Server owners replace failed 2.5-inch drives from the cold aisle while the machine runs. They need a hot-swap drive tray that carries one SAS or SATA drive, plugs it in, locks it and frees it again by hand, without tools. The bare hand can't comfortably overcome the connector, and a loose drive suffers from vibration. The tray must also let cooling air in, keep radio noise in, discharge static before the connector mates, and bring two status lights to the front. The release is red.

We make 500,000 a year. The maker stamps strip metal and moulds plastics; its presses can't coin countersinks in formed sheet, and its tumbler takes only small pieces.

| Item | Target or limit |
|---|---|
| Drive | SFF-8201, 7 to 15 mm high, bottom holes; thread entry 2 to 2.5 mm |
| Bay | 76.2 to 77.0 mm wide; side guides 11.0 mm high |
| Key in left guide | last 11 mm, from 2.2 mm above centreline |
| Lock bar in left wall | 2.0 to 2.5 mm thick; rear face 119.6 mm ahead of seated connector end |
| Chassis light guides | 1.6 mm diameter, 39.1 mm right of middle, 3.3 mm above and below guide centreline; end 110.1 mm ahead of connector end |
| Room, locked in the bay | 145 long, 90 wide, 18 mm high, centred on guides |
| Empty mass | 60 g at most |
| Connector | 40 N; hand force 15 N at most; parted by at least 4 mm |
| Release force | 10 N at most, finger pressing at 10 N |
| Abuse | 50 N on any handle; 20 N sideways on the empty tray's rear |
| Air | 9 W drive, 15 K rise, 3 m/s at most through openings |
| Holes in the radio shield | 8 mm at most in any direction |
| Life | 500 insertions |
| Plastics | UL 94 V-0, small controls exempt |
| Factory cost | 3 US dollars at most |

The designer's answer:

Sizes are in mm. x = 0 is the back of the plastic front and +x points to the user; y runs to the right.

**What the bay and the drive leave**

1. **Side room.** The widest drive is 70.1 and the narrowest bay 76.2, so each side has 3.05 for structure, guide and play. I spend 0.25 on drive clearance, 0.6 on a steel wall, 2.0 on a plastic rail and 0.2 on play. The walls stand 70.6 apart and the rails measure 75.8 across.

2. **Height.** The drive stands on seats 1.3 above the tray's underside. A 15 high drive then ends at 16.3, flush with the steel crossbar.

3. **Loads.** The connector needs 40 N. A careless hand gives 50 N. An empty tray gets knocked sideways at its open rear, 109 behind the front corner.

**A steel frame with closed corners**

4. **Folded steel, not plastic or a casting.** A plastic frame would need a separate shield across the bay. A casting shields, but each one must be trimmed and its holes finished, which the 3 dollar aim doesn't allow. One strip of 304 stainless makes front wall, arms, floor flanges and rail hooks in one die. At 0.6 thick its 6,200 mm² weigh about 29 g; at 1.0 they would weigh 49 g and bring the tray to about 70 g.

5. **Corners.** If only the 11.2 high bend held an arm, 20 N at the tip would give 20 × 109 / (11.2 × 0.6² / 6), over 3,000 MPa. So each corner is a box: the floor flange is welded under the front wall's sill, and a lug of the arm under the crossbar.

6. **Drive screws.** A countersink can't be coined in a raised seat. The seats are embossed by 0.7, and a flat 0.6 screw head lies in the hollow, 0.1 below flush. An M3 × 3 screw enters the drive by 2.4.

**Rails that take up play**

7. **Plastic on steel.** Bare steel arms would scrape in the guides. The PA6 rails have thin, bulged bridges along both edges. They measure 11.1 over the bulges and are squeezed lightly by the 11.0 guide. The left rail is cut down at the rear to pass the bay's key; the right one isn't, so an inverted tray is stopped.

8. **No rail screws.** Each rail goes over three hooks of the arm, slides 2.6 rearward and snaps in with a barb. This serves the cost aim.

**Static discharge**

9. **Separate spring strips.** A finger lanced from the 0.6 frame and pressed in by 1.65 would have to be √(1.5 × 190,000 × 0.6 × 1.65 / 200), about 38 long, to stay at 200 MPa, within the yield of 304. Two of those and three rail hooks would cut up nearly the whole arm. Instead a 0.1 strip of 301 lies under each rail. Its two bows stand 1.85 out of the rail, so with the tray centred the bay presses them in by 1.25 to 1.65. Each rides on a sloped leaf that gives first. The rear bows enter the bay over 70 before the tray is home.

**Plugging in with one finger**

10. **A lever across the front.** A plain handle needs the full 40 N. A lever that tips up or down has about 15 of finger arm within the 18 height; parting the connector by 4 takes a heel arm of about 6, so the hand gives 40 × 6 / 15 = 16 N before friction. Laid across the width, the lever reaches 51.7 from its pivot. With the finger 45 out and the heel's corner 10.1 from the pivot, unplugging takes 40 × 10.1 / 45 = 9 N.

11. **Heel and claws.** On opening, the plastic heel pushes on the front of the lock bar. On closing, two claws push on its rear and draw the tray in. The 4.2 notch between them takes the bar with 1.7 to 2.2 to spare. The heel's corner moves 7.4 over 43°, so the tray comes out by at least 7.4 − 2.2 = 5.2.

12. **Steel where it rubs.** The lever is PBT-GF30. A folded 304 insert forms the claws' working edges and stands 0.2 proud of the plastic. A 50 N push at the tip, with the bar's edge at its farthest, 8.7 from the pivot, gives 297 N, or 149 N a claw. At the claw's root that is 149 × 2.7 / 2.26 mm³, about 180 MPa, within the 205 at which 304 yields.

13. **Pivot.** A 3 mm shouldered steel rivet joins lever, insert and bezel. With the bar's edge at its nearest, 7.5 from the pivot, it carries 50 × 51.7 / 7.5 + 50, about 395 N. Its tail rolls over a washer, so the plastic cheek is clamped but not cut.

**A latch that can't be left half shut**

14. **Button.** A red acetal button slides right by 2.3. Its beak overlaps the lever's catch by 1.5. Ramps on both push it aside as the lever shuts, and the lever can travel 0.5 past the latch, so the beak snaps back. Two guides keep the catch level within 0.15.

15. **Springs.** The button spring gives 0.78 N/mm and is squeezed by 1.7 to 4.0, so 1.3 to 3.1 N. A torsion spring round the pivot gives about 10 N·mm with the lever shut. It opens the tip by 9 to 12, until the heel meets the bar: enough for a fingertip.

**A hollow front**

16. **Bezel.** It is PC-ABS, 14 high, with the steel wall behind it reaching from 0.6 above the tray's underside to its top at 16.3. One screw sits straight behind the pivot, the other 42.8 to its right. A 50 N pull at the open lever's tip acts up to 36 beside the pivot, so the far screw takes 50 × 36 / 42.8 = 42 N. A spine across the air duct carries it there.

17. **Air.** 9 W at 15 K needs 0.5 l/s. Six lever vents of 245 mm² in all pass it at 2.0 m/s. The steel wall has sixteen holes; the ten straight behind the duct, 227 mm², would pass it all at 2.2 m/s.

18. **Light.** The chassis guides end at 39.1, but the bezel's corner needs the outlets further in, at 38. Two clear PC pipes are cranked by 1.1. Their inlets start at 38.3, clear of the rail's face at 37.9.

**Making**

- Frame: progressive die, burr inside, where it would cut a hand that fits a drive. The frame is too big for the tumbler, so the die has one more station, ahead of the bends, that presses the burr flat on every edge a hand can reach. Holes and webs are at least 0.7; a jig squares the arms for laser spot welding.
- Ground strip: progressive die, bends across the grain.
- Claw insert: progressive die, then tumbled.
- Rails, bezel, lever, button, light pipes: injection moulded. Rail features lie along the draw; bezel, lever and button each need two slides.
- Pivot pin: cold headed, nickel plated, rolled over in place.
- Springs: coiled from stainless wire.
- Bought: two thread-forming screws 2.2 × 6.5, one M2 washer, four M3 × 3 wafer-head screws packed loose.

**Assembly**

1. Lay a ground strip in each rail; slide the rails onto the frame until they snap.
2. Push the claw insert into the lever. Lay the slack torsion spring in the bezel's nose.
3. Slide the lever over the nose in its open position, add washer and pin, and roll the tail. Shutting the lever winds the spring.
4. Push button and spring into the bezel from behind; a ramp squeezes the spring into its seat. Add the light pipes, which the right rail's end will keep in.
5. Set the bezel on the frame and drive its two screws from inside with a long bit.

**Check against the brief**

| Target | Verdict |
|---|---|
| Drive and thread entry | width met: 70.6 between walls for 70.1. Thread 2.4 nominal; a usual ±0.2 on the screw's length could make it 2.6, over the 2.5, so the screw must be ordered at most 0.1 over length |
| Bay width and guides | met: 75.8 wide for 76.2 at least; bridges take up the height |
| Key | met: left rail cut down over 11.6, from 1.8 above centre |
| Lock bar | met: notch 4.2 for a bar of 2.5 at most |
| Light guides | met across: inlets on their axes. Lengthwise they meet the guides at x = 0 with no gap; one that covers the tolerances has to be worked out |
| Room | met: 131.5 × 80.7 × 16.3 in 145 × 90 × 18 |
| Mass | met: about 50 g of 60 |
| Hand force | 9 N before friction; to be tested |
| Parting | met: 5.2 at least for 4 |
| Release | 3.1 N of spring plus about 3 N of friction; to be tested |
| 50 N on handles | claws about 180 MPa of 205; the rest to be tested |
| 20 N sideways | estimated limit 25 N; to be tested |
| Air | met at the front, 2.2 m/s; the way past a 15 high drive isn't shown. The 52.8 × 1.3 gap under it would need 7 m/s for all the air, so the share that the bay's own room can take has to be worked out, then tested |
| Holes | met in the front wall: 5 × 4.6, 6.3 across corners; missed round the tray: the frame is 70.6 + 2 × 0.6 = 71.8 wide and touches the bay neither above nor below, so those gaps are far longer than 8. Before release, spring contacts to the bay must close the gaps round the front and leave no opening over 8 across corners; where they bear, their drag and their cost have to be worked out and tested |
| 500 insertions | to be tested |
| V-0 | met; the acetal button uses the exemption |
| 3 dollars | not costed; one-strip frame and snapped rails serve it, but pieces, tools and assembly have to be priced before release |

Two open points, and a trade-off I accept:

- A bow pressed fully flush would see an estimated 1,150 MPa and might set. Before release, the strip needs a temper of 301 that yields above that, or leaves longer than 8.6.
- The empty arms have little reserve until a drive ties them together. If 20 N bends them for good, the floor flanges must be made wider.
- Pressing hard on the button roughly doubles its release force.

Before release, sample edges of the frame have to be tested for sharpness. The model still lacks the spring contacts round the front.

design.py (build123d, millimetres) builds the pieces and their assembly, and ends with product, the parts list, where each made piece names the folder of its shop programs. Its other words: bodies: what moves as one, the first standing still; joins: how the copies of a body hold; joints: a tree, each at 0 in the pose drawn; after: joints that move first; holds_by: the pair that keeps a setting, or hand, or load; flexible: thin and springy; stops: copies that meet at the end of a range; springs: their two ends; order: each copy with the way it comes from, and how far; show: about six seconds of the product at work; set: formed after fitting; beside: lies by the product; part_of: the larger machine; carries: the load of its use; yearly: how many are made in a year; spec: the ratings, loads, sizes and flows of such a product; turn: leaves its place by turning; tools: tool points with their payload.

FILE: design.py
"""2.5-inch hot-swap drive tray. x = 0 is the bezel's back and +x the front; the left arm lies at -y."""
from math import asin, atan, cos, degrees, hypot, radians, sin, sqrt, tan

from build123d import *


MID = 8.2  # height of the middle of rails, bezel and lever
DRAFT = 0.5
LEAN = tan(radians(DRAFT))
PLAY, SNUG, NEAR = 0.2, 0.1, 0.05  # a side: where pieces pass each other, where they fit, where they bear
POCKET_R = 0.5  # inside corners of mouldings

# Frame
SHEET, BEND_R = 0.6, 0.6
OUTER_R = BEND_R + SHEET
WALL_IN = 35.3  # SFF-8201: takes a drive of 70.1
WALL_OUT = WALL_IN + SHEET
ARM_L, WALL_FOOT, WALL_TOP, CORNER_R = 110.5, 2.2, 13.4, 1
NECK_Y = WALL_IN - BEND_R - SHEET
FLOOR_X, FLOOR_Y = (-109, -1.5), 26.4
FLOOR_NOSE, FLOOR_NOSE_R = (6.5, 3.8), 2.5  # tapered rear corner
SEAT_X, SEAT_PITCH, SEAT_Y = -19.5, 76.6, 61.72 / 2  # SFF-8201 bottom holes, M3
SEAT_D, SEAT_H, SEAT_HOLE = 5, 0.7, 3.3
SEAT_XS = (SEAT_X, SEAT_X - SEAT_PITCH)
DRIVE_H = 15  # SFF-8201: the tallest drive lies flush with the crossbar
TOP_Z = SHEET + SEAT_H + DRIVE_H
CROSSBAR_Y, BROW_L, BROW_ANGLE = 35.5, 1.2, 70
CROSSBAR_RUNS = [(0, BROW_ANGLE), (BROW_L, 90 - BROW_ANGLE), (6.8, 0)]  # (straight, then turn); level, to lie flat on the lugs
CROSSBAR_Z = TOP_Z - OUTER_R - BROW_L * cos(radians(BROW_ANGLE))
LAP = 0.01  # the welding jig presses the laps together
LUG_X, LUG_RUNS = (-8.6, -2.6), [(TOP_Z - SHEET + LAP - OUTER_R - WALL_TOP, 90), (3, 0)]  # turned in against the crossbar's underside
SILL_Z, SILL_RUNS = SHEET - LAP + OUTER_R, [(0, -90), (4.5, 0)]  # the front wall's foot, turned back onto the floor flanges
SCREW_YS, SCREW_D, SCREW_L, SCREW_HOLE = (-30.4, 12.4), 2.2, 6.5, 2.6
DOWEL_Z, DOWEL_D, DOWEL_L = 4.2, 1.6, 1.2  # above and below the left screw
GRILLE_HOLE, GRILLE_PITCH, GRILLE_R = (5, 4.6), 5.8, 0.6
GRILLE_YS = [SCREW_YS[1] + k * GRILLE_PITCH for k in range(-5, 4) if k]
TAB_W, TAB_R, CUTOUT_W, CUTOUT_R = 2.7, 0.6, 4.6, 0.4
HOOK_XS, HOOK_DROP = (-102.5, -54.8, -11.4), 1.7  # roots; the left rear hook sits lower
HOOK_OUT, HOOK_ANGLE, HOOK_FLAT, HOOK_CUTOUT = 1.75, 70, 2.1, 8.5
HOOK_RISE = (HOOK_OUT - (2 * BEND_R + SHEET) * (1 - cos(radians(HOOK_ANGLE)))) / sin(radians(HOOK_ANGLE))
HOOK_RUNS = [(SHEET, HOOK_ANGLE), (HOOK_RISE, -HOOK_ANGLE), (HOOK_FLAT, 0)]
BOW_XS = (-72, -28)
TONGUE_ROOT, TONGUE_CUTOUT = -2.7, 6.9  # from the middle of a bow
TONGUE_RUNS = [(SHEET, 6), (5.9, 0)]

# Rails: they run in the guides of the maker's own bay
RAIL_X, RAIL_H, RAIL_T, RAIL_EDGE = (-110, -0.1), 10.2, 2, 0.3
RAIL_LEAD, RAIL_CORNER = (1.6, 0.8), 1
STEP_X, STEP_Z = -98.4, 1.8  # on the left rail only
FORK_L, FORK_H = 2.6, 5.4
WINDOW_H, HOOK_WINDOW, BOW_WINDOW = 3.5, (-4.4, 5.5), 13.4
LEDGE_X, RAIL_SLIDE = 1.5, 2.6  # from a hook's root; the way a rail slides to lock
LEDGE_H, LEDGE_LEAD = HOOK_OUT - SHEET - SNUG, 0.3
BARB_X, BARB_L, BARB_H = HOOK_XS[-1] + HOOK_CUTOUT - SNUG, 1.5, 0.4
SWELL = 0.008  # polyamide grows so much in damp air
LENS_XS, LENS_L, LENS_Z, LENS_H, LENS_END = (-87.5, -43.5), 12.4, 3.2, 1.5, 0.5
BULGE_L, BULGE_H = 15, 0.45
DIMPLE_X, DIMPLE_D, DIMPLE_DEPTH, PIP_D = -62.5, 2.8, 0.4, 1.3

# Ground strips
FOIL, FOIL_R = 0.1, 0.6
BOW_STEEP, BOW_SLOPE, BOW_LEG, BOW_SIDE = 75, 28, 0.15, 3.4
BOW_RUNS = [(BOW_LEG, BOW_SLOPE - BOW_STEEP), (BOW_SIDE, -2 * BOW_SLOPE), (BOW_SIDE, BOW_SLOPE - BOW_STEEP)]
BOW_HALF = (2 * FOIL_R + FOIL) * sin(radians(BOW_STEEP)) + BOW_LEG * cos(radians(BOW_STEEP)) + BOW_SIDE * cos(radians(BOW_SLOPE))
LEAF_L, LEAF_ANGLE, FOOT_L = 8.6, 7, 3.5  # each bow rides on a leaf, which gives before the bow itself bends
LEAF_RUN, LEAF_LIFT = LEAF_L * cos(radians(LEAF_ANGLE)), LEAF_L * sin(radians(LEAF_ANGLE))
FLAT_X = (BOW_XS[0] + BOW_HALF + LEAF_RUN, BOW_XS[1] - BOW_HALF - LEAF_RUN)
STRIP_X = (BOW_XS[0] - BOW_HALF - FOOT_L, BOW_XS[1] + BOW_HALF + FOOT_L)
STRIP_RUNS = [(FOOT_L, BOW_STEEP), *BOW_RUNS, (BOW_LEG, BOW_STEEP - LEAF_ANGLE), (LEAF_L, LEAF_ANGLE), (FLAT_X[1] - FLAT_X[0], LEAF_ANGLE),
              (LEAF_L, BOW_STEEP - LEAF_ANGLE), *BOW_RUNS, (BOW_LEG, BOW_STEEP), (FOOT_L, 0)]
EYE_X, EYE_W, PAD_W = (HOOK_XS[1] - RAIL_SLIDE - PLAY, HOOK_XS[1] + HOOK_CUTOUT + 1), 3.6, 5.2
PAD_X = (EYE_X[0] - 1.2, EYE_X[1] + 1.2)
BAR_X = (HOOK_XS[1] + LEDGE_X, HOOK_XS[1] + LEDGE_X + 1.5)  # across the eye, caught between the hook and a stud of the rail
EYE_XS = [(EYE_X[0], BAR_X[0]), (BAR_X[1], EYE_X[1])]
CHANNEL_X = (STRIP_X[0] - 2, STRIP_X[1] + 2)  # the feet slide as the bows flatten
CHANNEL_H = (FOIL + SNUG, LEAF_LIFT + FOIL + SNUG)  # over the pad, over the feet

# Lever
FRONT_H, FRONT_Y, FRONT_X, FRONT_R, EDGE_R = 14, 40, 21, 170, 0.3
PIVOT, HUB_R, OPEN = Vector(10.5, -30.4), 8.3, 43
FLANK_ANGLE, SHOULDER_ANGLE, CLAW_R = 180 + OPEN, 130, 0.5  # where the cheek's edges leave the hub
NOTCH_X, NOTCH_Y = (9.5, 13.7), -36.4
STEEL_PROUD = 0.2  # the insert, not the plastic, bears on the bay
HEEL_X, BLEND_Y = 15.1, -32.5
SWEEP_FROM, SWEEP_TO, TIP_Y = (10.7, -2), (14, 17.6), 21.3
CHEEK_IN = 5.6
FACE_BACK, FACE_X, FACE_END = 15.5, 17, 20  # the lever's wall
FACE_BEND = [(NOTCH_X[1], -39), (FACE_BACK, -35.8)]
SCOOP_Y, SCOOP_R = (-21.2, -13), 2
ROW_Z, VENT_H, VENT_L, VENT_R, VENT_PITCH = 2.8, 4.2, 10.4, 1.8, 13.6
GROOVE_Y, GROOVE_L, GROOVE_X, GROOVE_SLANT, GROOVE_R = -28.9, 13.2, 17.2, 5, 1.3
CATCH_X, CATCH_Y, CATCH_H = (13, 15), (18, 22.1), 8
RAMP_L, RAMP_ANGLE = 1.5, 35  # on the catch and on the button's beak
RAMP_W = RAMP_L * tan(radians(RAMP_ANGLE))

# Claw insert, pin and lever spring
INSERT_Z = (-CHEEK_IN, CHEEK_IN - SNUG)
WEB_X, WEB_Y, WEB_RELIEF = FACE_BACK - PLAY, (PIVOT.Y, -24), 1
TOE_YS = [(-35.3, WEB_Y[0] - WEB_RELIEF), (WEB_Y[1] + WEB_RELIEF, -19.5)]
HEAD_D, HEAD_H = 5.3, 1.4
PIN_D, TAIL_D, HOLLOW_D, HOLLOW_L, ROLL_D, ROLL_H = 3, 2.1, 1.4, 0.6, 3.2, 0.35  # semi-tubular shoulder rivet
WASHER_HOLE, WASHER_D, WASHER_T = 2.2, 5, 0.3  # ISO 7089 M2
WIRE, COIL_R, COIL_PITCH, COIL_TURNS, LEGS = 0.5, 2.1, 0.55, 5, (9, 6)  # the longer leg on the bezel keeps the coil in its nest
WIND_UP = OPEN + 30  # degrees, with the lever shut

# Bezel
SIDE_Y, BEZEL_CORNER = WALL_OUT + RAIL_T, 3.5
SEAM = 0.45  # wide enough for the lever to go past its latch
NOSE_Z = (INSERT_Z[0] + SHEET + PLAY, INSERT_Z[1] - SHEET - PLAY)
NOSE_R, STOP_L = 3.7, 3
DUCT_Y, DUCT_H, SPINE_T = (-19.2, 17.6), 10.4, 1.4
SLOT_X, SLOT_Y, SLOT_H = 8, (-33, -21.2), 4  # nest that holds the lever spring on the pivot's axis
CORE_X, CORE_Y, CORE_H, RIB = 6.5, (-36, -20.8), 6.8, 1.2
BOSS_D, PILOT_D, PILOT_L, BORE_LEAD = 4.5, 1.8, 6.6, 0.3
JAMB_X, JAMB_Y, TRACK_X = 12.5, 20.2, 10.7
GUIDE_X, GUIDE_Z = (13.7, 14.7), (CATCH_H / 2 + PLAY - NEAR, CHEEK_IN - PLAY)  # funnel for the lever's catch
PRESSED = degrees((JAMB_X - CATCH_X[0]) / (JAMB_Y - PIVOT.Y))  # the lever on the jamb, past its latch
MOUTH_Y, MOUTH_H = 35.8, 11.2  # the button's window
PIPE_Y, PIPE_Z, PIPE_L, PIPE_D, PIPE_DOME = 38, 3.3, 16.4, 1.6, 0.5
CRANK, CRANK_L = 1.1, 7  # sets the inlet outboard of the right rail, in line with the bay's light guide
EAR_L, EAR_Y, EAR_H = 1.5, (-1, 0.6), 1.9
PIPE_PLACES = [Location((0, PIPE_Y, z)) for z in (-PIPE_Z, PIPE_Z)]

# Button
STROKE = 2.3
BUTTON_Y, BUTTON_H = (22.7, MOUTH_Y - STROKE), 10.1
BEAK_Y, BEAK_X = 20.6, CATCH_X[1] + NEAR
DODGE = CATCH_Y[1] - BEAK_Y + SNUG  # the button's way when the catch passes it
RIBS = [(27, 1.3, 17.7), (29.4, 1.3, 18), (32.2, 2.2, 18.6)]  # y, width, crest
SKID_X, SKID_Y, SKID_H, BUTTON_WALL = (PLAY, TRACK_X - NEAR), 15.3, 11.5, 1.4
GATE_X, GATE_Y, GATE_W = 9.4, 28, 2.4
SPRING_X, SPRING_D, SPRING_WIRE, SPRING_SEAT = 10.7, 3.2, 0.4, 0.8
SPRING_COILS, SPRING_FREE, SPRING_LEAD = 13, 14.2, 5
POCKET_X, PEG_D, PEG_L = (SPRING_X - SPRING_D / 2 - PLAY, FACE_X - BUTTON_WALL), 2.1, 6
SPRING_Y = (BUTTON_Y[0] + BUTTON_WALL, MOUTH_Y + SPRING_SEAT)

LOOSE_X, LOOSE_PITCH = -15.5, 6.5


def front(y):
    """The point at y on the arc that lever and bezel share."""
    return FRONT_X - FRONT_R + sqrt(FRONT_R**2 - y**2), y


def polar(angle, out, across=0):
    """A point so far out from the pivot at an angle, and so far across."""
    return PIVOT + Vector(out, across).rotate(Axis.Z, angle)


def tangent(angle, x):
    """Where the line that leaves the hub at an angle reaches x."""
    return polar(angle, HUB_R, (polar(angle, HUB_R).X - x) / sin(radians(angle)))


def span(xs, ys, radius=0):
    """A rectangle between two x and two y; a single number is a size about 0."""
    (x0, x1), (y0, y1) = (sorted(v) if isinstance(v, tuple) else (-v / 2, v / 2) for v in (xs, ys))
    with BuildSketch(mode=Mode.PRIVATE) as sketch:
        Polygon((x0, y0), (x1, y0), (x1, y1), (x0, y1), align=None)
        if radius:
            fillet(sketch.vertices(), radius)
    return sketch.sketch


def folded(start, heading, runs, thick=SHEET, radius=BEND_R):
    """The section of bent sheet whose middle runs straight, then turns, for each (length, degrees)."""
    at, way = Vector(start), Vector(1, 0).rotate(Axis.Z, heading)
    with BuildSketch(mode=Mode.PRIVATE) as section:
        with BuildLine():
            for length, turn in runs:
                if length:
                    at = Line(at, at + way * length) @ 1
                if turn:
                    at, way = JernArc(at, way, radius + thick / 2, turn) @ 1, way.rotate(Axis.Z, turn)
        trace(line_width=thick)
    return section.sketch


def hook_places(side):
    """Root and height, from the middle, of each hook on the left (-1) or right (1) arm."""
    return [(x, -HOOK_DROP if side < 0 and x == HOOK_XS[0] else 0) for x in HOOK_XS]


def tabs(side):
    """Root, height, length of cut-out and folds of all that is bent out of an arm."""
    hooks = [(x, MID + z, HOOK_CUTOUT, HOOK_RUNS) for x, z in hook_places(side)]
    return hooks + [(x + TONGUE_ROOT, MID, TONGUE_CUTOUT, TONGUE_RUNS) for x in BOW_XS]


def tab(runs):
    """A finger of the arm, bent toward +y from x = 0, with rounded corners."""
    with BuildPart(mode=Mode.PRIVATE) as finger:
        extrude(folded((-SHEET, 0), 0, runs), TAB_W / 2, both=True)
        tip = finger.faces().sort_by(Axis.X)[-1]
        fillet(tip.edges().sort_by(SortBy.LENGTH)[:2], TAB_R)
    return finger.part


def make_frame():
    wall_y, arm = WALL_IN + SHEET / 2, ARM_L - OUTER_R
    with BuildPart() as floor:
        with BuildSketch(Plane.YZ.offset(FLOOR_X[0])):
            add(folded((wall_y, WALL_FOOT), -90, [(WALL_FOOT - OUTER_R, -90), (WALL_IN - BEND_R - FLOOR_Y, 0)]))
        extrude(amount=FLOOR_X[1] - FLOOR_X[0])
        corner = floor.edges().filter_by(Axis.Z).group_by(Axis.Y)[0].sort_by(Axis.X)[0]
        chamfer(corner, *FLOOR_NOSE, reference=floor.faces().sort_by(Axis.Y)[0])
        fillet(floor.edges(Select.LAST).filter_by(Axis.Z), FLOOR_NOSE_R)
        # Screw seats: the hollow under each takes a wafer head, which bears flat on its roof
        for z, mode in ((SHEET, Mode.ADD), (0, Mode.SUBTRACT)):
            with Locations(*[(x, SEAT_Y, z + SEAT_H / 2) for x in SEAT_XS]):
                Cone(SEAT_D / 2 + SEAT_H, SEAT_D / 2, SEAT_H, mode=mode)
        with Locations(*[(x, SEAT_Y) for x in SEAT_XS]):
            Hole(SEAT_HOLE / 2)
    with BuildPart() as lug:
        with BuildSketch(Plane.YZ.offset(LUG_X[0])):
            add(folded((wall_y, WALL_TOP), 90, LUG_RUNS))
        extrude(amount=LUG_X[1] - LUG_X[0])
        fillet(lug.edges().filter_by(Axis.Z).group_by(Axis.Y)[0], TAB_R)
    with BuildPart() as crossbar:
        with BuildSketch(Plane.XZ):
            add(folded((-SHEET / 2, CROSSBAR_Z), 90, CROSSBAR_RUNS))
        extrude(amount=CROSSBAR_Y, both=True)
        fillet(crossbar.edges().filter_by(Axis.Z).group_by(Axis.X)[0], CORNER_R)
    with BuildPart() as sill:
        with BuildSketch(Plane.XZ):
            add(folded((-SHEET / 2, SILL_Z), -90, SILL_RUNS))
        extrude(amount=NECK_Y, both=True)
        fillet(sill.edges().filter_by(Axis.Z).group_by(Axis.X)[0], TAB_R)
    with BuildPart() as frame:
        with BuildSketch(Plane.XY.offset(WALL_FOOT)):
            add(folded((-ARM_L, -wall_y), 0, [(arm, 90), (2 * (WALL_IN - BEND_R), 90), (arm, 0)]))
        extrude(amount=WALL_TOP - WALL_FOOT)
        fillet(frame.edges().filter_by(Axis.Y).group_by(Axis.X)[0], CORNER_R)
        with BuildSketch(Plane.YZ):
            add(span(2 * NECK_Y, (SILL_Z, CROSSBAR_Z)))
        extrude(amount=-SHEET)
        # The front corners are closed boxes: floor flanges spot welded to the sill, lugs to the crossbar
        add([crossbar.part, sill.part, floor.part, floor.part.mirror(Plane.XZ), lug.part, lug.part.mirror(Plane.XZ)])
        # Grille, and holes for the bezel's screws and dowels
        with BuildSketch(Plane.YZ):
            with Locations(*[(y, MID) for y in GRILLE_YS]), GridLocations(0, GRILLE_PITCH, 1, 2):
                RectangleRounded(*GRILLE_HOLE, GRILLE_R)
            with Locations((SCREW_YS[0], MID)), GridLocations(0, 2 * DOWEL_Z, 1, 2):
                Circle(DOWEL_D / 2 + SNUG)
            with Locations(*[(y, MID) for y in SCREW_YS]):
                Circle(SCREW_HOLE / 2)
        extrude(amount=-SHEET, mode=Mode.SUBTRACT)
        # Hooks that hold the rails, and tongues that stand inside the ground bows
        for side in (-1, 1):
            for x, z, length, runs in tabs(side):
                with BuildSketch(Plane.XZ.offset(-side * wall_y)):
                    add(span((x - SHEET, x + length), (z - CUTOUT_W / 2, z + CUTOUT_W / 2), CUTOUT_R))
                extrude(amount=SHEET, both=True, mode=Mode.SUBTRACT)
                with Locations(Location((x, side * wall_y, z), (90 - 90 * side, 0, 0))):
                    add(tab(runs))
    return frame.part


def arched(length, foot, shoulder, crown):
    """A shape with a straight foot, short upright ends and an arc on top."""
    with BuildSketch(mode=Mode.PRIVATE) as arch:
        with BuildLine():
            top = ThreePointArc((-length / 2, shoulder), (0, crown), (length / 2, shoulder))
            Polyline(top @ 1, (length / 2, foot), (-length / 2, foot), top @ 0)
        make_face()
    return arch.sketch

def make_rail(side):
    """Lies on z = 0 with its outer face up. The left one is stepped at the rear."""
    top, rear = RAIL_H / 2, RAIL_X[0]
    bridges = [Location((x, 0), turn) for x in LENS_XS for turn in (0, 180)]
    lens = arched(LENS_L, LENS_Z, LENS_Z + LENS_END, LENS_Z + LENS_H)
    with BuildPart() as rail:
        with BuildSketch() as outline:
            add(span(RAIL_X, RAIL_H))
            add(span(2 * FORK_L, FORK_H, RAIL_CORNER), mode=Mode.SUBTRACT)
            if side < 0:
                add(span((rear, STEP_X), (STEP_Z, top)), mode=Mode.SUBTRACT)
                chamfer(outline.vertices().group_by(Axis.Y)[-1].sort_by(Axis.X)[0], RAIL_CORNER)
            fillet(outline.vertices().group_by(Axis.X)[0], RAIL_CORNER)
            with Locations(*bridges):
                add(arched(BULGE_L, 0, top, top + BULGE_H))
        extrude(amount=RAIL_T)
        fillet(rail.faces().sort_by(Axis.Z)[-1].edges(), RAIL_EDGE)
        # Lead-in that finds the bay's mouth
        with BuildSketch(Plane.XZ):
            Polygon((rear, RAIL_T - RAIL_LEAD[1]), (rear + RAIL_LEAD[0], RAIL_T), (rear, RAIL_T), align=None)
        extrude(amount=RAIL_H, both=True, mode=Mode.SUBTRACT)
        # Slots that leave springy bridges, and windows for bows and hooks
        with BuildSketch() as windows:
            with Locations(*bridges):
                add(lens)
            fillet(windows.vertices(), LENS_END / 2)
            with Locations(*[(x, 0) for x in BOW_XS]):
                Rectangle(BOW_WINDOW, WINDOW_H)
            with Locations(*hook_places(side)):
                funnel = [(HOOK_WINDOW[0], WINDOW_H / 2), (0, WINDOW_H / 2), (2 * LEDGE_LEAD, TAB_W / 2 + NEAR)]
                Polygon(*[(x, -y) for x, y in funnel], *funnel[::-1], align=None)
        extrude(amount=RAIL_T, mode=Mode.SUBTRACT)
        # Ledges under the hooks
        with BuildSketch(Plane.XY.offset(LEDGE_H)), Locations(*hook_places(side)):
            add(span(HOOK_WINDOW, WINDOW_H))
        extrude(amount=RAIL_T, mode=Mode.SUBTRACT)
        # Slots that set the rail's height on the hooks; each ends in a lead-in and leaves room to swell
        for x, y in hook_places(side):
            end = x + LEDGE_X + SWELL * (HOOK_XS[-1] - x)
            with BuildSketch(Plane.XZ.offset(-y)):
                Polygon((x, 0), (end, 0), (end, LEDGE_H - LEDGE_LEAD), (end + LEDGE_LEAD, LEDGE_H), (x, LEDGE_H), align=None)
            extrude(amount=TAB_W / 2 + NEAR, both=True, mode=Mode.SUBTRACT)
        # Channel for the ground strip: it holds the pad down and lets leaves and feet move
        (start, end), (low, high), flat = CHANNEL_X, CHANNEL_H, FLAT_X
        with BuildSketch(Plane.XZ):
            Polygon((start, 0), (end, 0), (end, high), (flat[1] + LEAF_RUN, high), (flat[1], low), (flat[0], low),
                    (flat[0] - LEAF_RUN, high), (start, high), align=None)
        extrude(amount=TAB_W / 2 + PLAY, both=True, mode=Mode.SUBTRACT)
        with BuildSketch():
            add(span((PAD_X[0] - PLAY, PAD_X[1] + PLAY), PAD_W + 2 * PLAY))
        extrude(amount=low, mode=Mode.SUBTRACT)
        # Stud that locates the strip, and barb that snaps into the front hook's cut-out as the rail slides home
        with BuildSketch(Plane.XY.offset(low)):
            add([span((x, x + BARB_L), TAB_W) for x in (BAR_X[1] + SNUG, BARB_X - BARB_L)])
        extrude(amount=-low - BARB_H)
        # Dimple round the gate
        with BuildSketch(Plane.XY.offset(RAIL_T)), Locations((DIMPLE_X, 0)):
            Circle(DIMPLE_D / 2)
            Circle(PIP_D / 2, mode=Mode.SUBTRACT)
        extrude(amount=-DIMPLE_DEPTH, mode=Mode.SUBTRACT)
    return rail.part


def make_left_rail():
    return make_rail(-1)


def make_right_rail():
    return make_rail(1)

def make_ground_strip():
    with BuildPart() as strip:
        with BuildSketch(Plane.XZ):
            add(folded((STRIP_X[0], LEAF_LIFT + FOIL / 2), 0, STRIP_RUNS, FOIL, FOIL_R))
        extrude(amount=TAB_W / 2, both=True)
        # Pad whose eye goes over the middle hook
        with BuildSketch():
            add(span(PAD_X, PAD_W, CUTOUT_R))
        extrude(amount=FOIL)
        with BuildSketch():
            add([span(eye, EYE_W, PLAY) for eye in EYE_XS])
        extrude(amount=FOIL, mode=Mode.SUBTRACT)
    return strip.part


def cheek(back=0):
    """The lever seen from above, with the claw that locks in the bay's wall; back sets the notch's edges back."""
    claw, shoulder = tangent(FLANK_ANGLE, NOTCH_X[0] - back), tangent(SHOULDER_ANGLE, SWEEP_FROM[0])
    notch = [(NOTCH_X[1], NOTCH_Y + back), (NOTCH_X[0] - back, NOTCH_Y + back)]
    with BuildSketch(mode=Mode.PRIVATE) as outline:
        with BuildLine():
            face = RadiusArc(front(TIP_Y), front(BLEND_Y), FRONT_R)
            blend = TangentArc(face @ 1, (HEEL_X, -FRONT_Y), tangent=face % 1)
            Polyline(blend @ 1, (NOTCH_X[1], -FRONT_Y), *notch, claw, polar(FLANK_ANGLE, HUB_R))
            RadiusArc(polar(FLANK_ANGLE, HUB_R), polar(SHOULDER_ANGLE, HUB_R), HUB_R)
            Polyline(polar(SHOULDER_ANGLE, HUB_R), shoulder, SWEEP_FROM)
            sweep_in = TangentArc(SWEEP_FROM, SWEEP_TO, tangent=(0, 1))
            TangentArc(SWEEP_TO, face @ 0, tangent=sweep_in % 1)
        make_face()
        fillet([outline.vertices().sort_by_distance(p)[0] for p in (claw, shoulder, *notch)], CLAW_R)
    return outline.sketch


def cheek_inside(x):
    """Height of a cheek's inner face, which is drafted away from the lever's wall."""
    return CHEEK_IN + abs(x - FACE_BACK) * LEAN


def make_lever():
    half = FRONT_H / 2
    with BuildPart() as wall:
        with BuildSketch() as section:
            with BuildLine():
                Polyline(front(SCOOP_Y[0]), (FRONT_X, SCOOP_Y[0]), (FRONT_X, -FRONT_Y), (NOTCH_X[1], -FRONT_Y), *FACE_BEND,
                         (FACE_BACK, FACE_END), (FACE_X, FACE_END), (FACE_X, SCOOP_Y[1]))
                TangentArc((FACE_X, SCOOP_Y[1]), front(SCOOP_Y[0]), tangent=(0, -1))
            make_face()
            add(cheek(), mode=Mode.INTERSECT)
            fillet(section.vertices().sort_by_distance(front(SCOOP_Y[0]))[0], SCOOP_R)
        extrude(amount=half - EDGE_R, both=True)
        # Six vents and two grooves, with rounded rims
        with BuildSketch(Plane.YZ.offset(FACE_BACK)), GridLocations(VENT_PITCH, 2 * ROW_Z, 3, 2):
            RectangleRounded(VENT_L, VENT_H, VENT_R)
        extrude(amount=FRONT_X - FACE_BACK, taper=-2 * DRAFT, mode=Mode.SUBTRACT)
        fillet(wall.edges(Select.NEW), EDGE_R)
        with BuildSketch(Pos(GROOVE_X, GROOVE_Y) * Rot(Z=-GROOVE_SLANT) * Plane.YZ.location), GridLocations(0, 2 * ROW_Z, 1, 2):
            RectangleRounded(GROOVE_L, VENT_H, GROOVE_R)
        extrude(amount=FRONT_X - FACE_BACK, dir=(1, 0, 0), mode=Mode.SUBTRACT)
        fillet(wall.edges(Select.NEW), EDGE_R)
    with BuildPart() as lever:
        with BuildSketch():
            add(cheek(STEEL_PROUD))
        extrude(amount=half, both=True)
        fillet(lever.edges().filter_by(Axis.Z, reverse=True), EDGE_R)
        # Channel and scoop, drafted away from the wall
        with BuildSketch(Plane.XZ):
            reach = [(x, cheek_inside(x)) for x in (0, FACE_BACK, FRONT_X + 1)]
            Polygon(*[(x, -z) for x, z in reach], *reach[::-1], align=None)
        extrude(amount=2 * FRONT_Y, both=True, mode=Mode.SUBTRACT)
        add(wall.part)
        # Catch that lies behind the button's beak
        with BuildSketch():
            (back, face), (root, tip) = CATCH_X, CATCH_Y
            Polygon((back, root), (FACE_BACK, root), (FACE_BACK, FACE_END - POCKET_R), (FACE_X, FACE_END),
                    (face, FACE_END), (face, tip), (back + RAMP_L, tip), (back, tip - RAMP_W), align=None)
        extrude(amount=CATCH_H / 2, both=True)
        # The pin's head stands in the upper cheek; its washer is sunk in the lower one
        with Locations((PIVOT.X, PIVOT.Y, half)):
            CounterSinkHole(HEAD_D / 2 + NEAR, HEAD_D / 2 + PLAY, half, 90)
        with Locations(Location((PIVOT.X, PIVOT.Y, -half), (180, 0, 0))):
            CounterBoreHole(TAIL_D / 2 + SNUG, WASHER_D / 2 + SNUG, WASHER_T, half)
    return lever.part


def claw_plate():
    """One leg of the insert, as far as its bend: the cheek's claw and hub."""
    bend_x = WEB_X - OUTER_R
    with BuildSketch(mode=Mode.PRIVATE) as plate:
        add([span((0, bend_x), (NOTCH_Y, TOE_YS[1][0])), span((0, NOTCH_X[1] - CLAW_R), (-2 * FRONT_Y, NOTCH_Y))])
        # Two toes bear edge-on against the lever's wall, one each way round
        for toe, end, way in zip(TOE_YS, WEB_Y, (-1, 1)):
            add(span((0, FACE_BACK), toe, CUTOUT_R))
            add(span((bend_x - SHEET, FRONT_X), (end, end + way * WEB_RELIEF), CUTOUT_R), mode=Mode.SUBTRACT)
        add(cheek(), mode=Mode.INTERSECT)
    return plate.sketch


def make_claw_insert():
    low, high = INSERT_Z
    with BuildPart() as insert:
        with BuildSketch(Plane.XZ.offset(-WEB_Y[1])):
            add(folded((WEB_X - OUTER_R, low + SHEET / 2), 0, [(0, 90), (high - low - 2 * OUTER_R, 90)]))
        extrude(amount=WEB_Y[1] - WEB_Y[0])
        for z, hole in ((high - SHEET, PIN_D + 2 * SNUG), (low, WASHER_HOLE)):
            with BuildSketch(Plane.XY.offset(z)):
                add(claw_plate())
                with Locations(PIVOT):
                    Circle(hole / 2, mode=Mode.SUBTRACT)
            extrude(amount=SHEET)
    return insert.part


def pin_profile(tail):
    """Radius and height from the head's middle down: the head sits on the insert's upper leg, the shoulder on its lower one."""
    top, seat, shoulder, floor = INSERT_Z[1] + HEAD_H, INSERT_Z[1], INSERT_Z[0] + SHEET, HOLLOW_L - FRONT_H / 2
    return [(0, top), (HEAD_D / 2 - PLAY, top), (HEAD_D / 2, top - PLAY), (HEAD_D / 2, seat), (PIN_D / 2, seat), (PIN_D / 2, shoulder + BORE_LEAD),
            (PIN_D / 2 - SNUG, shoulder), (TAIL_D / 2, shoulder), *tail, (HOLLOW_D / 2, floor - PLAY), (0, floor)]


def make_pivot_pin(tail=None):
    """Its hollow tail is rolled over the washer, so that the cheek is only clamped."""
    foot, crown = -FRONT_H / 2, -FRONT_H / 2 - ROLL_H
    rolled = [(TAIL_D / 2, foot), (ROLL_D / 2, foot), (ROLL_D / 2 - PLAY, crown), (HOLLOW_D / 2 + PLAY, crown), (HOLLOW_D / 2, foot)]
    with BuildPart() as pin:
        with BuildSketch(Plane.XZ):
            Polygon(*pin_profile(tail or rolled), align=None)
        revolve(axis=Axis.Z)
    return pin.part


def make_pivot_washer():
    with BuildPart() as washer:
        with BuildSketch():
            Circle(WASHER_D / 2)
            Circle(WASHER_HOLE / 2, mode=Mode.SUBTRACT)
        extrude(amount=WASHER_T)
    return washer.part


def spring_path():
    """Bezel leg, coil and lever leg. Each leg leans out from +y until its tip meets its face."""
    faces = (PIVOT.X - SLOT_X, WEB_X - SHEET - PIVOT.X)
    rear, fore = (degrees(asin((face - WIRE / 2) / hypot(COIL_R, leg)) - atan(COIL_R / leg)) for face, leg in zip(faces, LEGS))
    height = (COIL_TURNS + (180 - rear - fore) / 360) * COIL_PITCH
    coil = Helix(COIL_PITCH, height, COIL_R, (0, 0, -height / 2), mode=Mode.PRIVATE).rotate(Axis.Z, 180 + rear)
    first, last = (Vector(0, leg).rotate(Axis.Z, angle) for leg, angle in zip(LEGS, (rear, -fore)))
    return Edge.make_line(coil @ 0 + first, coil @ 0), coil, Edge.make_line(coil @ 1, coil @ 1 + last)


def make_lever_spring():
    with BuildPart() as spring:
        for run in spring_path():
            with BuildSketch(Plane(run @ 0, z_dir=run % 0)):
                Circle(WIRE / 2)
            sweep(path=run, is_frenet=True)
    return spring.part


def make_bezel():
    half, reach, nose_x = FRONT_H / 2, FACE_BACK - PIVOT.X, PIVOT.X + NOSE_R
    with BuildSketch() as plan:
        Polygon((0, -SIDE_Y), (FRONT_X, FRONT_X * LEAN - SIDE_Y), (FRONT_X, FRONT_Y - FRONT_X * LEAN), (0, FRONT_Y), align=None)
        with Locations((FRONT_X - FRONT_R, 0)):
            Circle(FRONT_R, mode=Mode.INTERSECT)
        fillet(plan.vertices().sort_by_distance((FRONT_X, FRONT_Y))[0], BEZEL_CORNER)
    with BuildPart() as bezel:
        # Body, cut back round the lever's cheeks; the open claws stop on the straight wall
        with BuildSketch():
            add(plan.sketch)
            add(offset(cheek(), SEAM, mode=Mode.PRIVATE), mode=Mode.SUBTRACT)
            add(span((PIVOT.X - HUB_R, FRONT_X), (-FRONT_Y, PIVOT.Y)), mode=Mode.SUBTRACT)
        body = extrude(amount=half, both=True)
        fillet(bezel.edges().filter_by(Axis.Z, reverse=True).filter_by(lambda e: e.center().X > NEAR), EDGE_R)
        # Nose that carries the pivot; the open lever's wall stops on its slanted face
        with BuildSketch(Plane.XY.offset(NOSE_Z[0])):
            stop = [polar(-OPEN, reach, -across) for across in (HUB_R, STOP_L)]
            Polygon((0, -FRONT_Y), *stop, polar(0, NOSE_R), (nose_x, DUCT_Y[0]), (0, DUCT_Y[0]), align=None)
            with Locations(PIVOT):
                Circle(NOSE_R)
            add(plan.sketch, mode=Mode.INTERSECT)
        extrude(amount=NOSE_Z[1] - NOSE_Z[0])
        with Locations((PIVOT.X, PIVOT.Y, NOSE_Z[1])):
            CounterSinkHole(PIN_D / 2 + SNUG, PIN_D / 2 + SNUG + BORE_LEAD, FRONT_H, 90)
        # Open to the front: air duct, the lever spring's nest and the coring beside it, window for the button
        for x, ys, height in ((0, DUCT_Y, DUCT_H), (SLOT_X, SLOT_Y, SLOT_H), (SLOT_X, (CORE_Y[0], SLOT_Y[0] - RIB), SLOT_H), (JAMB_X, (0, MOUTH_Y), MOUTH_H)):
            with BuildSketch(Plane.YZ.offset(x)):
                add(span(ys, height, POCKET_R))
            extrude(amount=FRONT_X, taper=-DRAFT, mode=Mode.SUBTRACT)
        # Two guides on the jamb hold the shut lever's catch, and so its tip, level
        with BuildSketch(Plane.XZ.offset(-JAMB_Y)):
            root, top = JAMB_X - RIB, MOUTH_H / 2 + PLAY
            Polygon((root, GUIDE_Z[0]), *zip(GUIDE_X, GUIDE_Z), (GUIDE_X[1], top), (root, top), align=None)
            mirror(about=Plane.XZ)
        add(body & extrude(amount=JAMB_Y - CATCH_Y[0], mode=Mode.PRIVATE))
        # Spine between the two rows of vents: it takes the pull on the open lever to the far screw
        with BuildSketch(Plane.YZ):
            add(span((SLOT_Y[1] + RIB, SCREW_YS[1]), SPINE_T))
        spine = extrude(amount=nose_x, taper=DRAFT, mode=Mode.PRIVATE)
        with BuildSketch():
            Polygon((0, SLOT_Y[1]), (nose_x, SLOT_Y[1]), (nose_x, DUCT_Y[0]), (SLOT_X, SCREW_YS[1] - BOSS_D), (SLOT_X, SCREW_YS[1]),
                    (0, SCREW_YS[1]), align=None)
        add(spine & extrude(amount=SPINE_T, both=True, mode=Mode.PRIVATE))
        # Open to the rear: the button's way in, the track of its skids (air passes here too), its spring's seat, the nose's coring
        right = MOUTH_Y + JAMB_X * LEAN
        for depth, ys, height, radius in (
            (JAMB_X, (JAMB_Y, right), BUTTON_H + 2 * (JAMB_X * LEAN + PLAY - NEAR), 0),
            (TRACK_X, (SKID_Y - TRACK_X * LEAN, right), SKID_H + 2 * (PLAY + NEAR), 0),
            (POCKET_X[0] + SPRING_D + 2 * PLAY, (BUTTON_Y[1], SPRING_Y[1] + SPRING_X * LEAN), SPRING_D + 3 * PLAY, POCKET_R),
            (CORE_X, CORE_Y, CORE_H, POCKET_R),
        ):
            with BuildSketch(Plane.YZ):
                add(span(ys, height, radius))
            extrude(amount=depth, taper=DRAFT, mode=Mode.SUBTRACT)
        # Ramp that squeezes the button's spring on the way to its seat
        with BuildSketch():
            Polygon((0, SPRING_Y[1]), (SPRING_LEAD, SPRING_Y[1]), (0, SPRING_Y[0] + SPRING_FREE + PLAY), align=None)
        extrude(amount=SPRING_D / 2 + SNUG, both=True, mode=Mode.SUBTRACT)
        # Ribbed screw bosses, one in the nose's coring and one in the duct, and two dowels by the pivot
        with BuildSketch(Plane.YZ.offset(CORE_X)), Locations((SCREW_YS[0], 0)):
            Circle(BOSS_D / 2)
            Rectangle(RIB, CORE_H + RIB)
        extrude(amount=-CORE_X, taper=DRAFT)
        with BuildSketch(Plane.YZ), Locations((SCREW_YS[1], 0)):
            Circle(BOSS_D / 2)
            Rectangle(RIB, DUCT_H + RIB)
        extrude(amount=SLOT_X, taper=DRAFT)
        with Locations(*[Location((0, y, 0), (0, -90, 0)) for y in SCREW_YS]):
            CounterSinkHole(PILOT_D / 2, PILOT_D / 2 + BORE_LEAD, PILOT_L, 60)
        with BuildSketch(Plane.YZ), Locations((SCREW_YS[0], 0)), GridLocations(0, 2 * DOWEL_Z, 1, 2):
            Circle(DOWEL_D / 2)
        extrude(amount=-DOWEL_L, taper=6 * DRAFT)
        # Key in the left rail's fork
        with BuildSketch(Plane.XZ.offset(SIDE_Y)) as key:
            add(span((2 * PLAY - FORK_L, 0), FORK_H - 2 * PLAY))
            fillet(key.vertices().group_by(Axis.X)[0], RAIL_CORNER - PLAY)
        extrude(amount=PLAY - RAIL_T)
        # Bores of the light pipes; their cranks and ears lie in slots that open to the side
        with BuildSketch(Plane.YZ), Locations((PIPE_Y, 0)), GridLocations(0, 2 * PIPE_Z, 1, 2):
            Circle(PIPE_D / 2 + PIPE_L * LEAN + NEAR)
        extrude(amount=FRONT_X, taper=DRAFT, mode=Mode.SUBTRACT)
        for depth, y in ((CRANK_L, -PIPE_D / 2), (EAR_L + SNUG, EAR_Y[0])):
            with BuildSketch(Plane.YZ), Locations((PIPE_Y, 0)), GridLocations(0, 2 * PIPE_Z, 1, 2):
                add(span((y - PLAY - SNUG, FRONT_Y), EAR_H + PLAY))
            extrude(amount=depth, taper=DRAFT, mode=Mode.SUBTRACT)
    return bezel.part


def make_light_pipe():
    with BuildPart() as light:
        for x, y in ((0, CRANK), (CRANK_L, 0)):
            with BuildSketch(Plane.YZ.offset(x)), Locations((y, 0)):
                Circle(PIPE_D / 2)
        loft()
        extrude(light.faces().sort_by(Axis.X)[-1], PIPE_L + PIPE_DOME - CRANK_L)
        fillet(light.edges().sort_by(Axis.X)[-1], PIPE_DOME)
        with BuildSketch():
            add(span((0, EAR_L), EAR_Y))
        extrude(amount=EAR_H / 2, both=True)
    return light.part

def make_button():
    left, right = BUTTON_Y
    (foot, shoulder), crest, skid = SKID_X, FRONT_X, SKID_H / 2
    back, inner = POCKET_X[0] - BUTTON_WALL, skid - BUTTON_WALL
    with BuildPart() as button:
        # From above: beak with its ramp, face and three ribs
        with BuildSketch():
            Polygon((foot, right), (foot, left), (BEAK_X, left - BEAK_X * LEAN), (BEAK_X, BEAK_Y), (FACE_X - RAMP_L, BEAK_Y),
                    (FACE_X, BEAK_Y + RAMP_W), (FACE_X, right), align=None)
            for y, width, x in RIBS:
                with Locations((x - width, y)):
                    SlotOverall(2 * width, width)
        extrude(amount=skid, both=True)
        # The skids' shoulders reach out to the left, so that the button doesn't cock
        for z in (-skid, inner):
            with BuildSketch(Plane.XY.offset(z)):
                add(span((back + PLAY, shoulder), (SKID_Y, left)))
            extrude(amount=BUTTON_WALL)
        # From the side: two skids that run between the bezel's ledges and the frame
        with BuildSketch(Plane.XZ):
            upper = [(crest, BUTTON_H / 2 - (crest - shoulder) * LEAN), (shoulder, BUTTON_H / 2), (shoulder, skid),
                     (0, skid - shoulder * LEAN), (0, inner), (back, inner - back * LEAN)]
            Polygon(*upper, *[(x, -z) for x, z in upper[::-1]], align=None)
        extrude(amount=FRONT_Y, both=True, mode=Mode.INTERSECT)
        # A gap in each skid keeps the gate off the running faces
        with BuildSketch(Plane.YZ), Locations((GATE_Y, 0)):
            Rectangle(GATE_W, FRONT_H)
        gap = extrude(amount=TRACK_X, taper=DRAFT, mode=Mode.PRIVATE)
        with BuildSketch(Plane.YZ.offset(back)):
            add(span(BUTTON_Y, BUTTON_H))
        add(gap - extrude(amount=crest, mode=Mode.PRIVATE), mode=Mode.SUBTRACT)
        # Pocket and peg for the spring
        with BuildSketch(Plane.XZ.offset(-right)):
            add(span(POCKET_X, BUTTON_H - 2 * BUTTON_WALL, POCKET_R))
        extrude(amount=right - SPRING_Y[0], taper=DRAFT, mode=Mode.SUBTRACT)
        with BuildSketch(Plane.XZ.offset(-SPRING_Y[0])), Locations((SPRING_X, 0)):
            Circle(PEG_D / 2)
        extrude(amount=-PEG_L, taper=2 * DRAFT)
    return button.part


def make_button_spring():
    with BuildPart() as spring:
        with BuildSketch():
            Circle(SPRING_D / 2)
            Circle(SPRING_D / 2 - SPRING_WIRE, mode=Mode.SUBTRACT)
        extrude(amount=SPRING_Y[1] - SPRING_Y[0])
    return spring.part


def recess(z, width, depth):
    """The cross recess in a screw's head."""
    with BuildPart(mode=Mode.PRIVATE) as cross:
        with BuildSketch(Plane.XY.offset(z)):
            Rectangle(width, width / 4)
            Rectangle(width / 4, width)
        extrude(amount=-depth)
        with Locations((0, 0, z - depth / 2)):
            Cone(width / 5, width / 2, depth, mode=Mode.INTERSECT)
    return cross.part


def make_bezel_screw(head_d=4.2, head_h=1.8, point=1.8):
    with BuildPart() as screw:
        with BuildSketch(Plane.XZ) as half:
            Polygon((0, head_h), (0, -SCREW_L), (0.2, -SCREW_L), (SCREW_D / 2, point - SCREW_L), (SCREW_D / 2, 0),
                    (head_d / 2, 0), (head_d / 2, head_h), align=None)
            fillet(half.vertices().sort_by_distance((head_d, head_h))[0], head_h / 2)
        revolve(axis=Axis.Z)
        add(recess(head_h, SCREW_D, head_h * 0.6), mode=Mode.SUBTRACT)
    return screw.part


def make_drive_screw(d=3, length=3, head_d=4.5, head_h=0.6):
    """M3 for the SFF-8201 bottom holes: its wafer head lies 0.1 below flush, and it enters the drive by 2.4."""
    with BuildPart() as screw:
        with BuildSketch(Plane.XZ):
            tip = -head_h - length
            Polygon((0, 0), (0, tip), (d / 2 - 0.3, tip), (d / 2, tip + 0.3), (d / 2, -head_h), (head_d / 2, -head_h), (head_d / 2, 0), align=None)
        revolve(axis=Axis.Z)
        add(recess(0, 0.8 * d, d / 2), mode=Mode.SUBTRACT)
    return screw.part


if __name__ == "__main__":
    middle, pivot = Location((0, 0, MID)), Location((PIVOT.X, PIVOT.Y, MID))
    left_arm, right_arm = Location((0, -WALL_OUT, MID), (90, 0, 0)), Location((0, WALL_OUT, MID), (-90, 0, 0))
    ground_strip, light_pipe, bezel_screw, drive_screw = make_ground_strip(), make_light_pipe(), make_bezel_screw(), make_drive_screw()
    assembly = Compound(children=[
        Location() * make_frame(),  # Frame-1
        *[arm * ground_strip for arm in (left_arm, right_arm)],  # Ground strip
        left_arm * make_left_rail(),  # Left rail-1
        right_arm * make_right_rail(),  # Right rail-1
        middle * make_bezel(),  # Bezel-1
        *[middle * place * light_pipe for place in PIPE_PLACES],  # Light pipe
        *[Location((-SHEET, y, MID), (0, -90, 0)) * bezel_screw for y in SCREW_YS],  # Bezel screw
        middle * make_button(),  # Button-1
        Location((SPRING_X, SPRING_Y[0], MID), (-90, 0, 0)) * make_button_spring(),  # Button spring-1
        middle * make_lever(),  # Lever-1
        middle * make_claw_insert(),  # Claw insert-1
        pivot * make_lever_spring(),  # Lever spring-1
        pivot * make_pivot_pin(),  # Pivot pin-1
        pivot * Location((0, 0, -FRONT_H / 2)) * make_pivot_washer(),  # Pivot washer-1
        *[Location((LOOSE_X, (k - 1) * LOOSE_PITCH, 0), (180, 0, 0)) * drive_screw for k in range(4)],  # Drive screw
    ])

PIVOT_AT = Vector(PIVOT.X, PIVOT.Y, MID)
BEZEL_LEG, _, LEVER_LEG = spring_path()
product = {
    "name": "2.5-inch hot-swap drive tray",
    "yearly": 500000,

    "pieces": {
        "Frame": {"folder": "frame", "material": "stainless steel 304", "finish": "stainless steel"},
        "Ground strip": {"folder": "ground_strip", "material": "stainless spring steel 301", "finish": "stainless steel", "flexible": True},
        "Left rail": {"folder": "left_rail", "material": "PA6 V0", "finish": "black plastic"},
        "Right rail": {"folder": "right_rail", "material": "PA6 V0", "finish": "black plastic"},
        "Bezel": {"folder": "bezel", "material": "PC-ABS V0", "finish": "black plastic"},
        "Light pipe": {"folder": "light_pipe", "material": "PC V0", "finish": "clear"},
        "Button": {"folder": "button", "material": "acetal (POM)", "finish": "#c2404f plastic"},
        "Button spring": {"folder": "button_spring", "material": "stainless spring steel 301", "finish": "stainless steel"},
        "Lever": {"folder": "lever", "material": "PBT-GF30 V0", "finish": "black plastic"},
        "Claw insert": {"folder": "claw_insert", "material": "stainless steel 304", "finish": "stainless steel"},
        "Lever spring": {"folder": "lever_spring", "material": "stainless spring steel 301", "finish": "stainless steel"},
        "Pivot pin": {"folder": "pivot_pin", "material": "cold-heading steel C10C", "finish": "nickel", "set": True},
        "Pivot washer": {"bought": "ISO7089 M2"},
        "Bezel screw": {"bought": f"TAPPING {SCREW_D}x{SCREW_L}"},
        "Drive screw": {"bought": "drive screw M3x3, wafer head, cross recess", "material": "steel", "finish": "nickel", "grams": 0.25,
                        "threads": [{"male": True, "d": 3, "pitch": 0.5, "from": [0, 0, -0.6], "to": [0, 0, -3.6]}]},
    },
    "bodies": {"tray": ["Frame-1"], "lever": ["Lever-1", "Claw insert-1", "Pivot pin-1", "Pivot washer-1"], "button": ["Button-1"]},
    "joins": [[rail, "Frame-1", "snap"] for rail in ("Left rail-1", "Right rail-1")]
    + [["Pivot pin-1", clamped, "stake"] for clamped in ("Claw insert-1", "Lever-1", "Pivot washer-1")],
    "joints": [
        {"name": "button", "type": "slide", "on": "tray", "moves": "button", "at": [SPRING_X, BUTTON_Y[0], MID], "axis": [0, 1, 0], "range": [0, STROKE]},
        {"name": "lever", "type": "hinge", "on": "tray", "moves": "lever", "at": PIVOT_AT, "axis": [0, 0, -1], "range": [PRESSED, OPEN],
         "after": {"button": STROKE}, "holds_by": ["Button-1", "Lever-1"]},
    ],
    "stops": [{"joint": "button", "at": at, "between": ["Button-1", "Bezel-1"]} for at in (0, STROKE)]
    + [{"joint": "lever", "at": at, "between": ["Lever-1", "Bezel-1"]} for at in (PRESSED, OPEN)],
    "springs": [
        {"copy": "Button spring-1", "from": ["button", [SPRING_X, SPRING_Y[0], MID]], "to": ["tray", [SPRING_X, SPRING_Y[1], MID]]},
        {"copy": "Lever spring-1", "from": ["tray", PIVOT_AT + BEZEL_LEG @ 0], "to": ["lever", PIVOT_AT + LEVER_LEG @ 1]},
    ],
    "order": [
        {"put": ["Frame-1"]},
        {"group": "left", "steps": [{"put": ["Left rail-1"]}, {"put": ["Ground strip-1"], "from": [0, 1, 0], "travel": 10}]},
        {"group": "right", "steps": [{"put": ["Right rail-1"]}, {"put": ["Ground strip-2"], "from": [0, -1, 0], "travel": 10}]},
        {"put": ["@left"], "path": [[RAIL_SLIDE, 0, 0], [0, -10, 0]]},
        {"put": ["@right"], "path": [[RAIL_SLIDE, 0, 0], [0, 10, 0]]},
        {"group": "handle", "steps": [{"put": ["Lever-1"]}, {"put": ["Claw insert-1"], "from": [-1, 0, 0], "travel": 20}]},
        {"group": "latch", "steps": [{"put": ["Button-1"]}, {"put": ["Button spring-1"], "from": [0, 1, 0], "travel": 15}]},
        {"group": "front", "steps": [
            {"put": ["Bezel-1"]},
            {"put": ["Lever spring-1"], "from": [1, 0, 0], "travel": 20},  # slack, into its nest
            # The handle comes on in its open attitude, so that the insert's web meets the slack leg; swinging it shut winds the spring
            {"put": ["@handle"], "turn": {"at": PIVOT_AT, "axis": [0, 0, -1], "angle": OPEN}, "path": [polar(-OPEN, 25) - PIVOT]},
            {"put": ["Pivot washer-1"], "from": [0, 0, -1], "travel": 10},  # on the riveter's anvil, whose pilot lines up the holes
            {"put": ["Pivot pin-1"], "from": [0, 0, 1], "travel": 20},
            {"put": ["@latch"], "path": [[0, DODGE, 0], [-SPRING_LEAD, 0, 0], [0, -DODGE, 0], [-20, 0, 0]]},  # its beak rides past the catch
            {"put": ["Light pipe-1", "Light pipe-2"], "from": [-1, 0, 0], "travel": 20},
        ]},
        {"put": ["@front"], "from": [1, 0, 0], "travel": 20},
        {"put": ["Bezel screw-1", "Bezel screw-2"], "from": [-1, 0, 0], "travel": 20},
        {"put": [f"Drive screw-{k}" for k in range(1, 5)], "from": [0, 0, 1], "travel": 20},
    ],
    "show": [
        {"move": {"button": STROKE}, "seconds": 0.9},
        {"move": {"lever": OPEN}, "seconds": 0.8},
        {"move": {"button": 0}, "seconds": 0.8},
        {"move": {"lever": 3.3}, "seconds": 1.8},
        {"move": {"lever": 0.9, "button": DODGE}, "seconds": 0.6},
        {"move": {"lever": PRESSED}, "seconds": 0.4},
        {"move": {"button": 0}, "seconds": 0.3},
        {"move": {"lever": 0}, "seconds": 0.3},
    ],
    "spec": {
        "size": [131, 81, TOP_Z],
        "grams": 50,
        "mates": [["Frame-1", "drive 2.5 bay"]],
        "swap": {"pull": [1, 0, 0], "grip": "Lever-1", "release": "button", "tools": False},
        "air": {"in": [1, 0, 0], "watts": 9, "rise": 15},  # the heat of the drive that it carries
        "loads": [{"joint": "lever", "newtons": 50}, {"joint": "button", "newtons": 50}],  # a hand's full force
    },
    "carries": [{"on": ["Frame-1"], "newtons": 2.5}],  # a drive 15 high
    "part_of": "rack server",
    "beside": [f"Drive screw-{k}" for k in range(1, 5)],
}
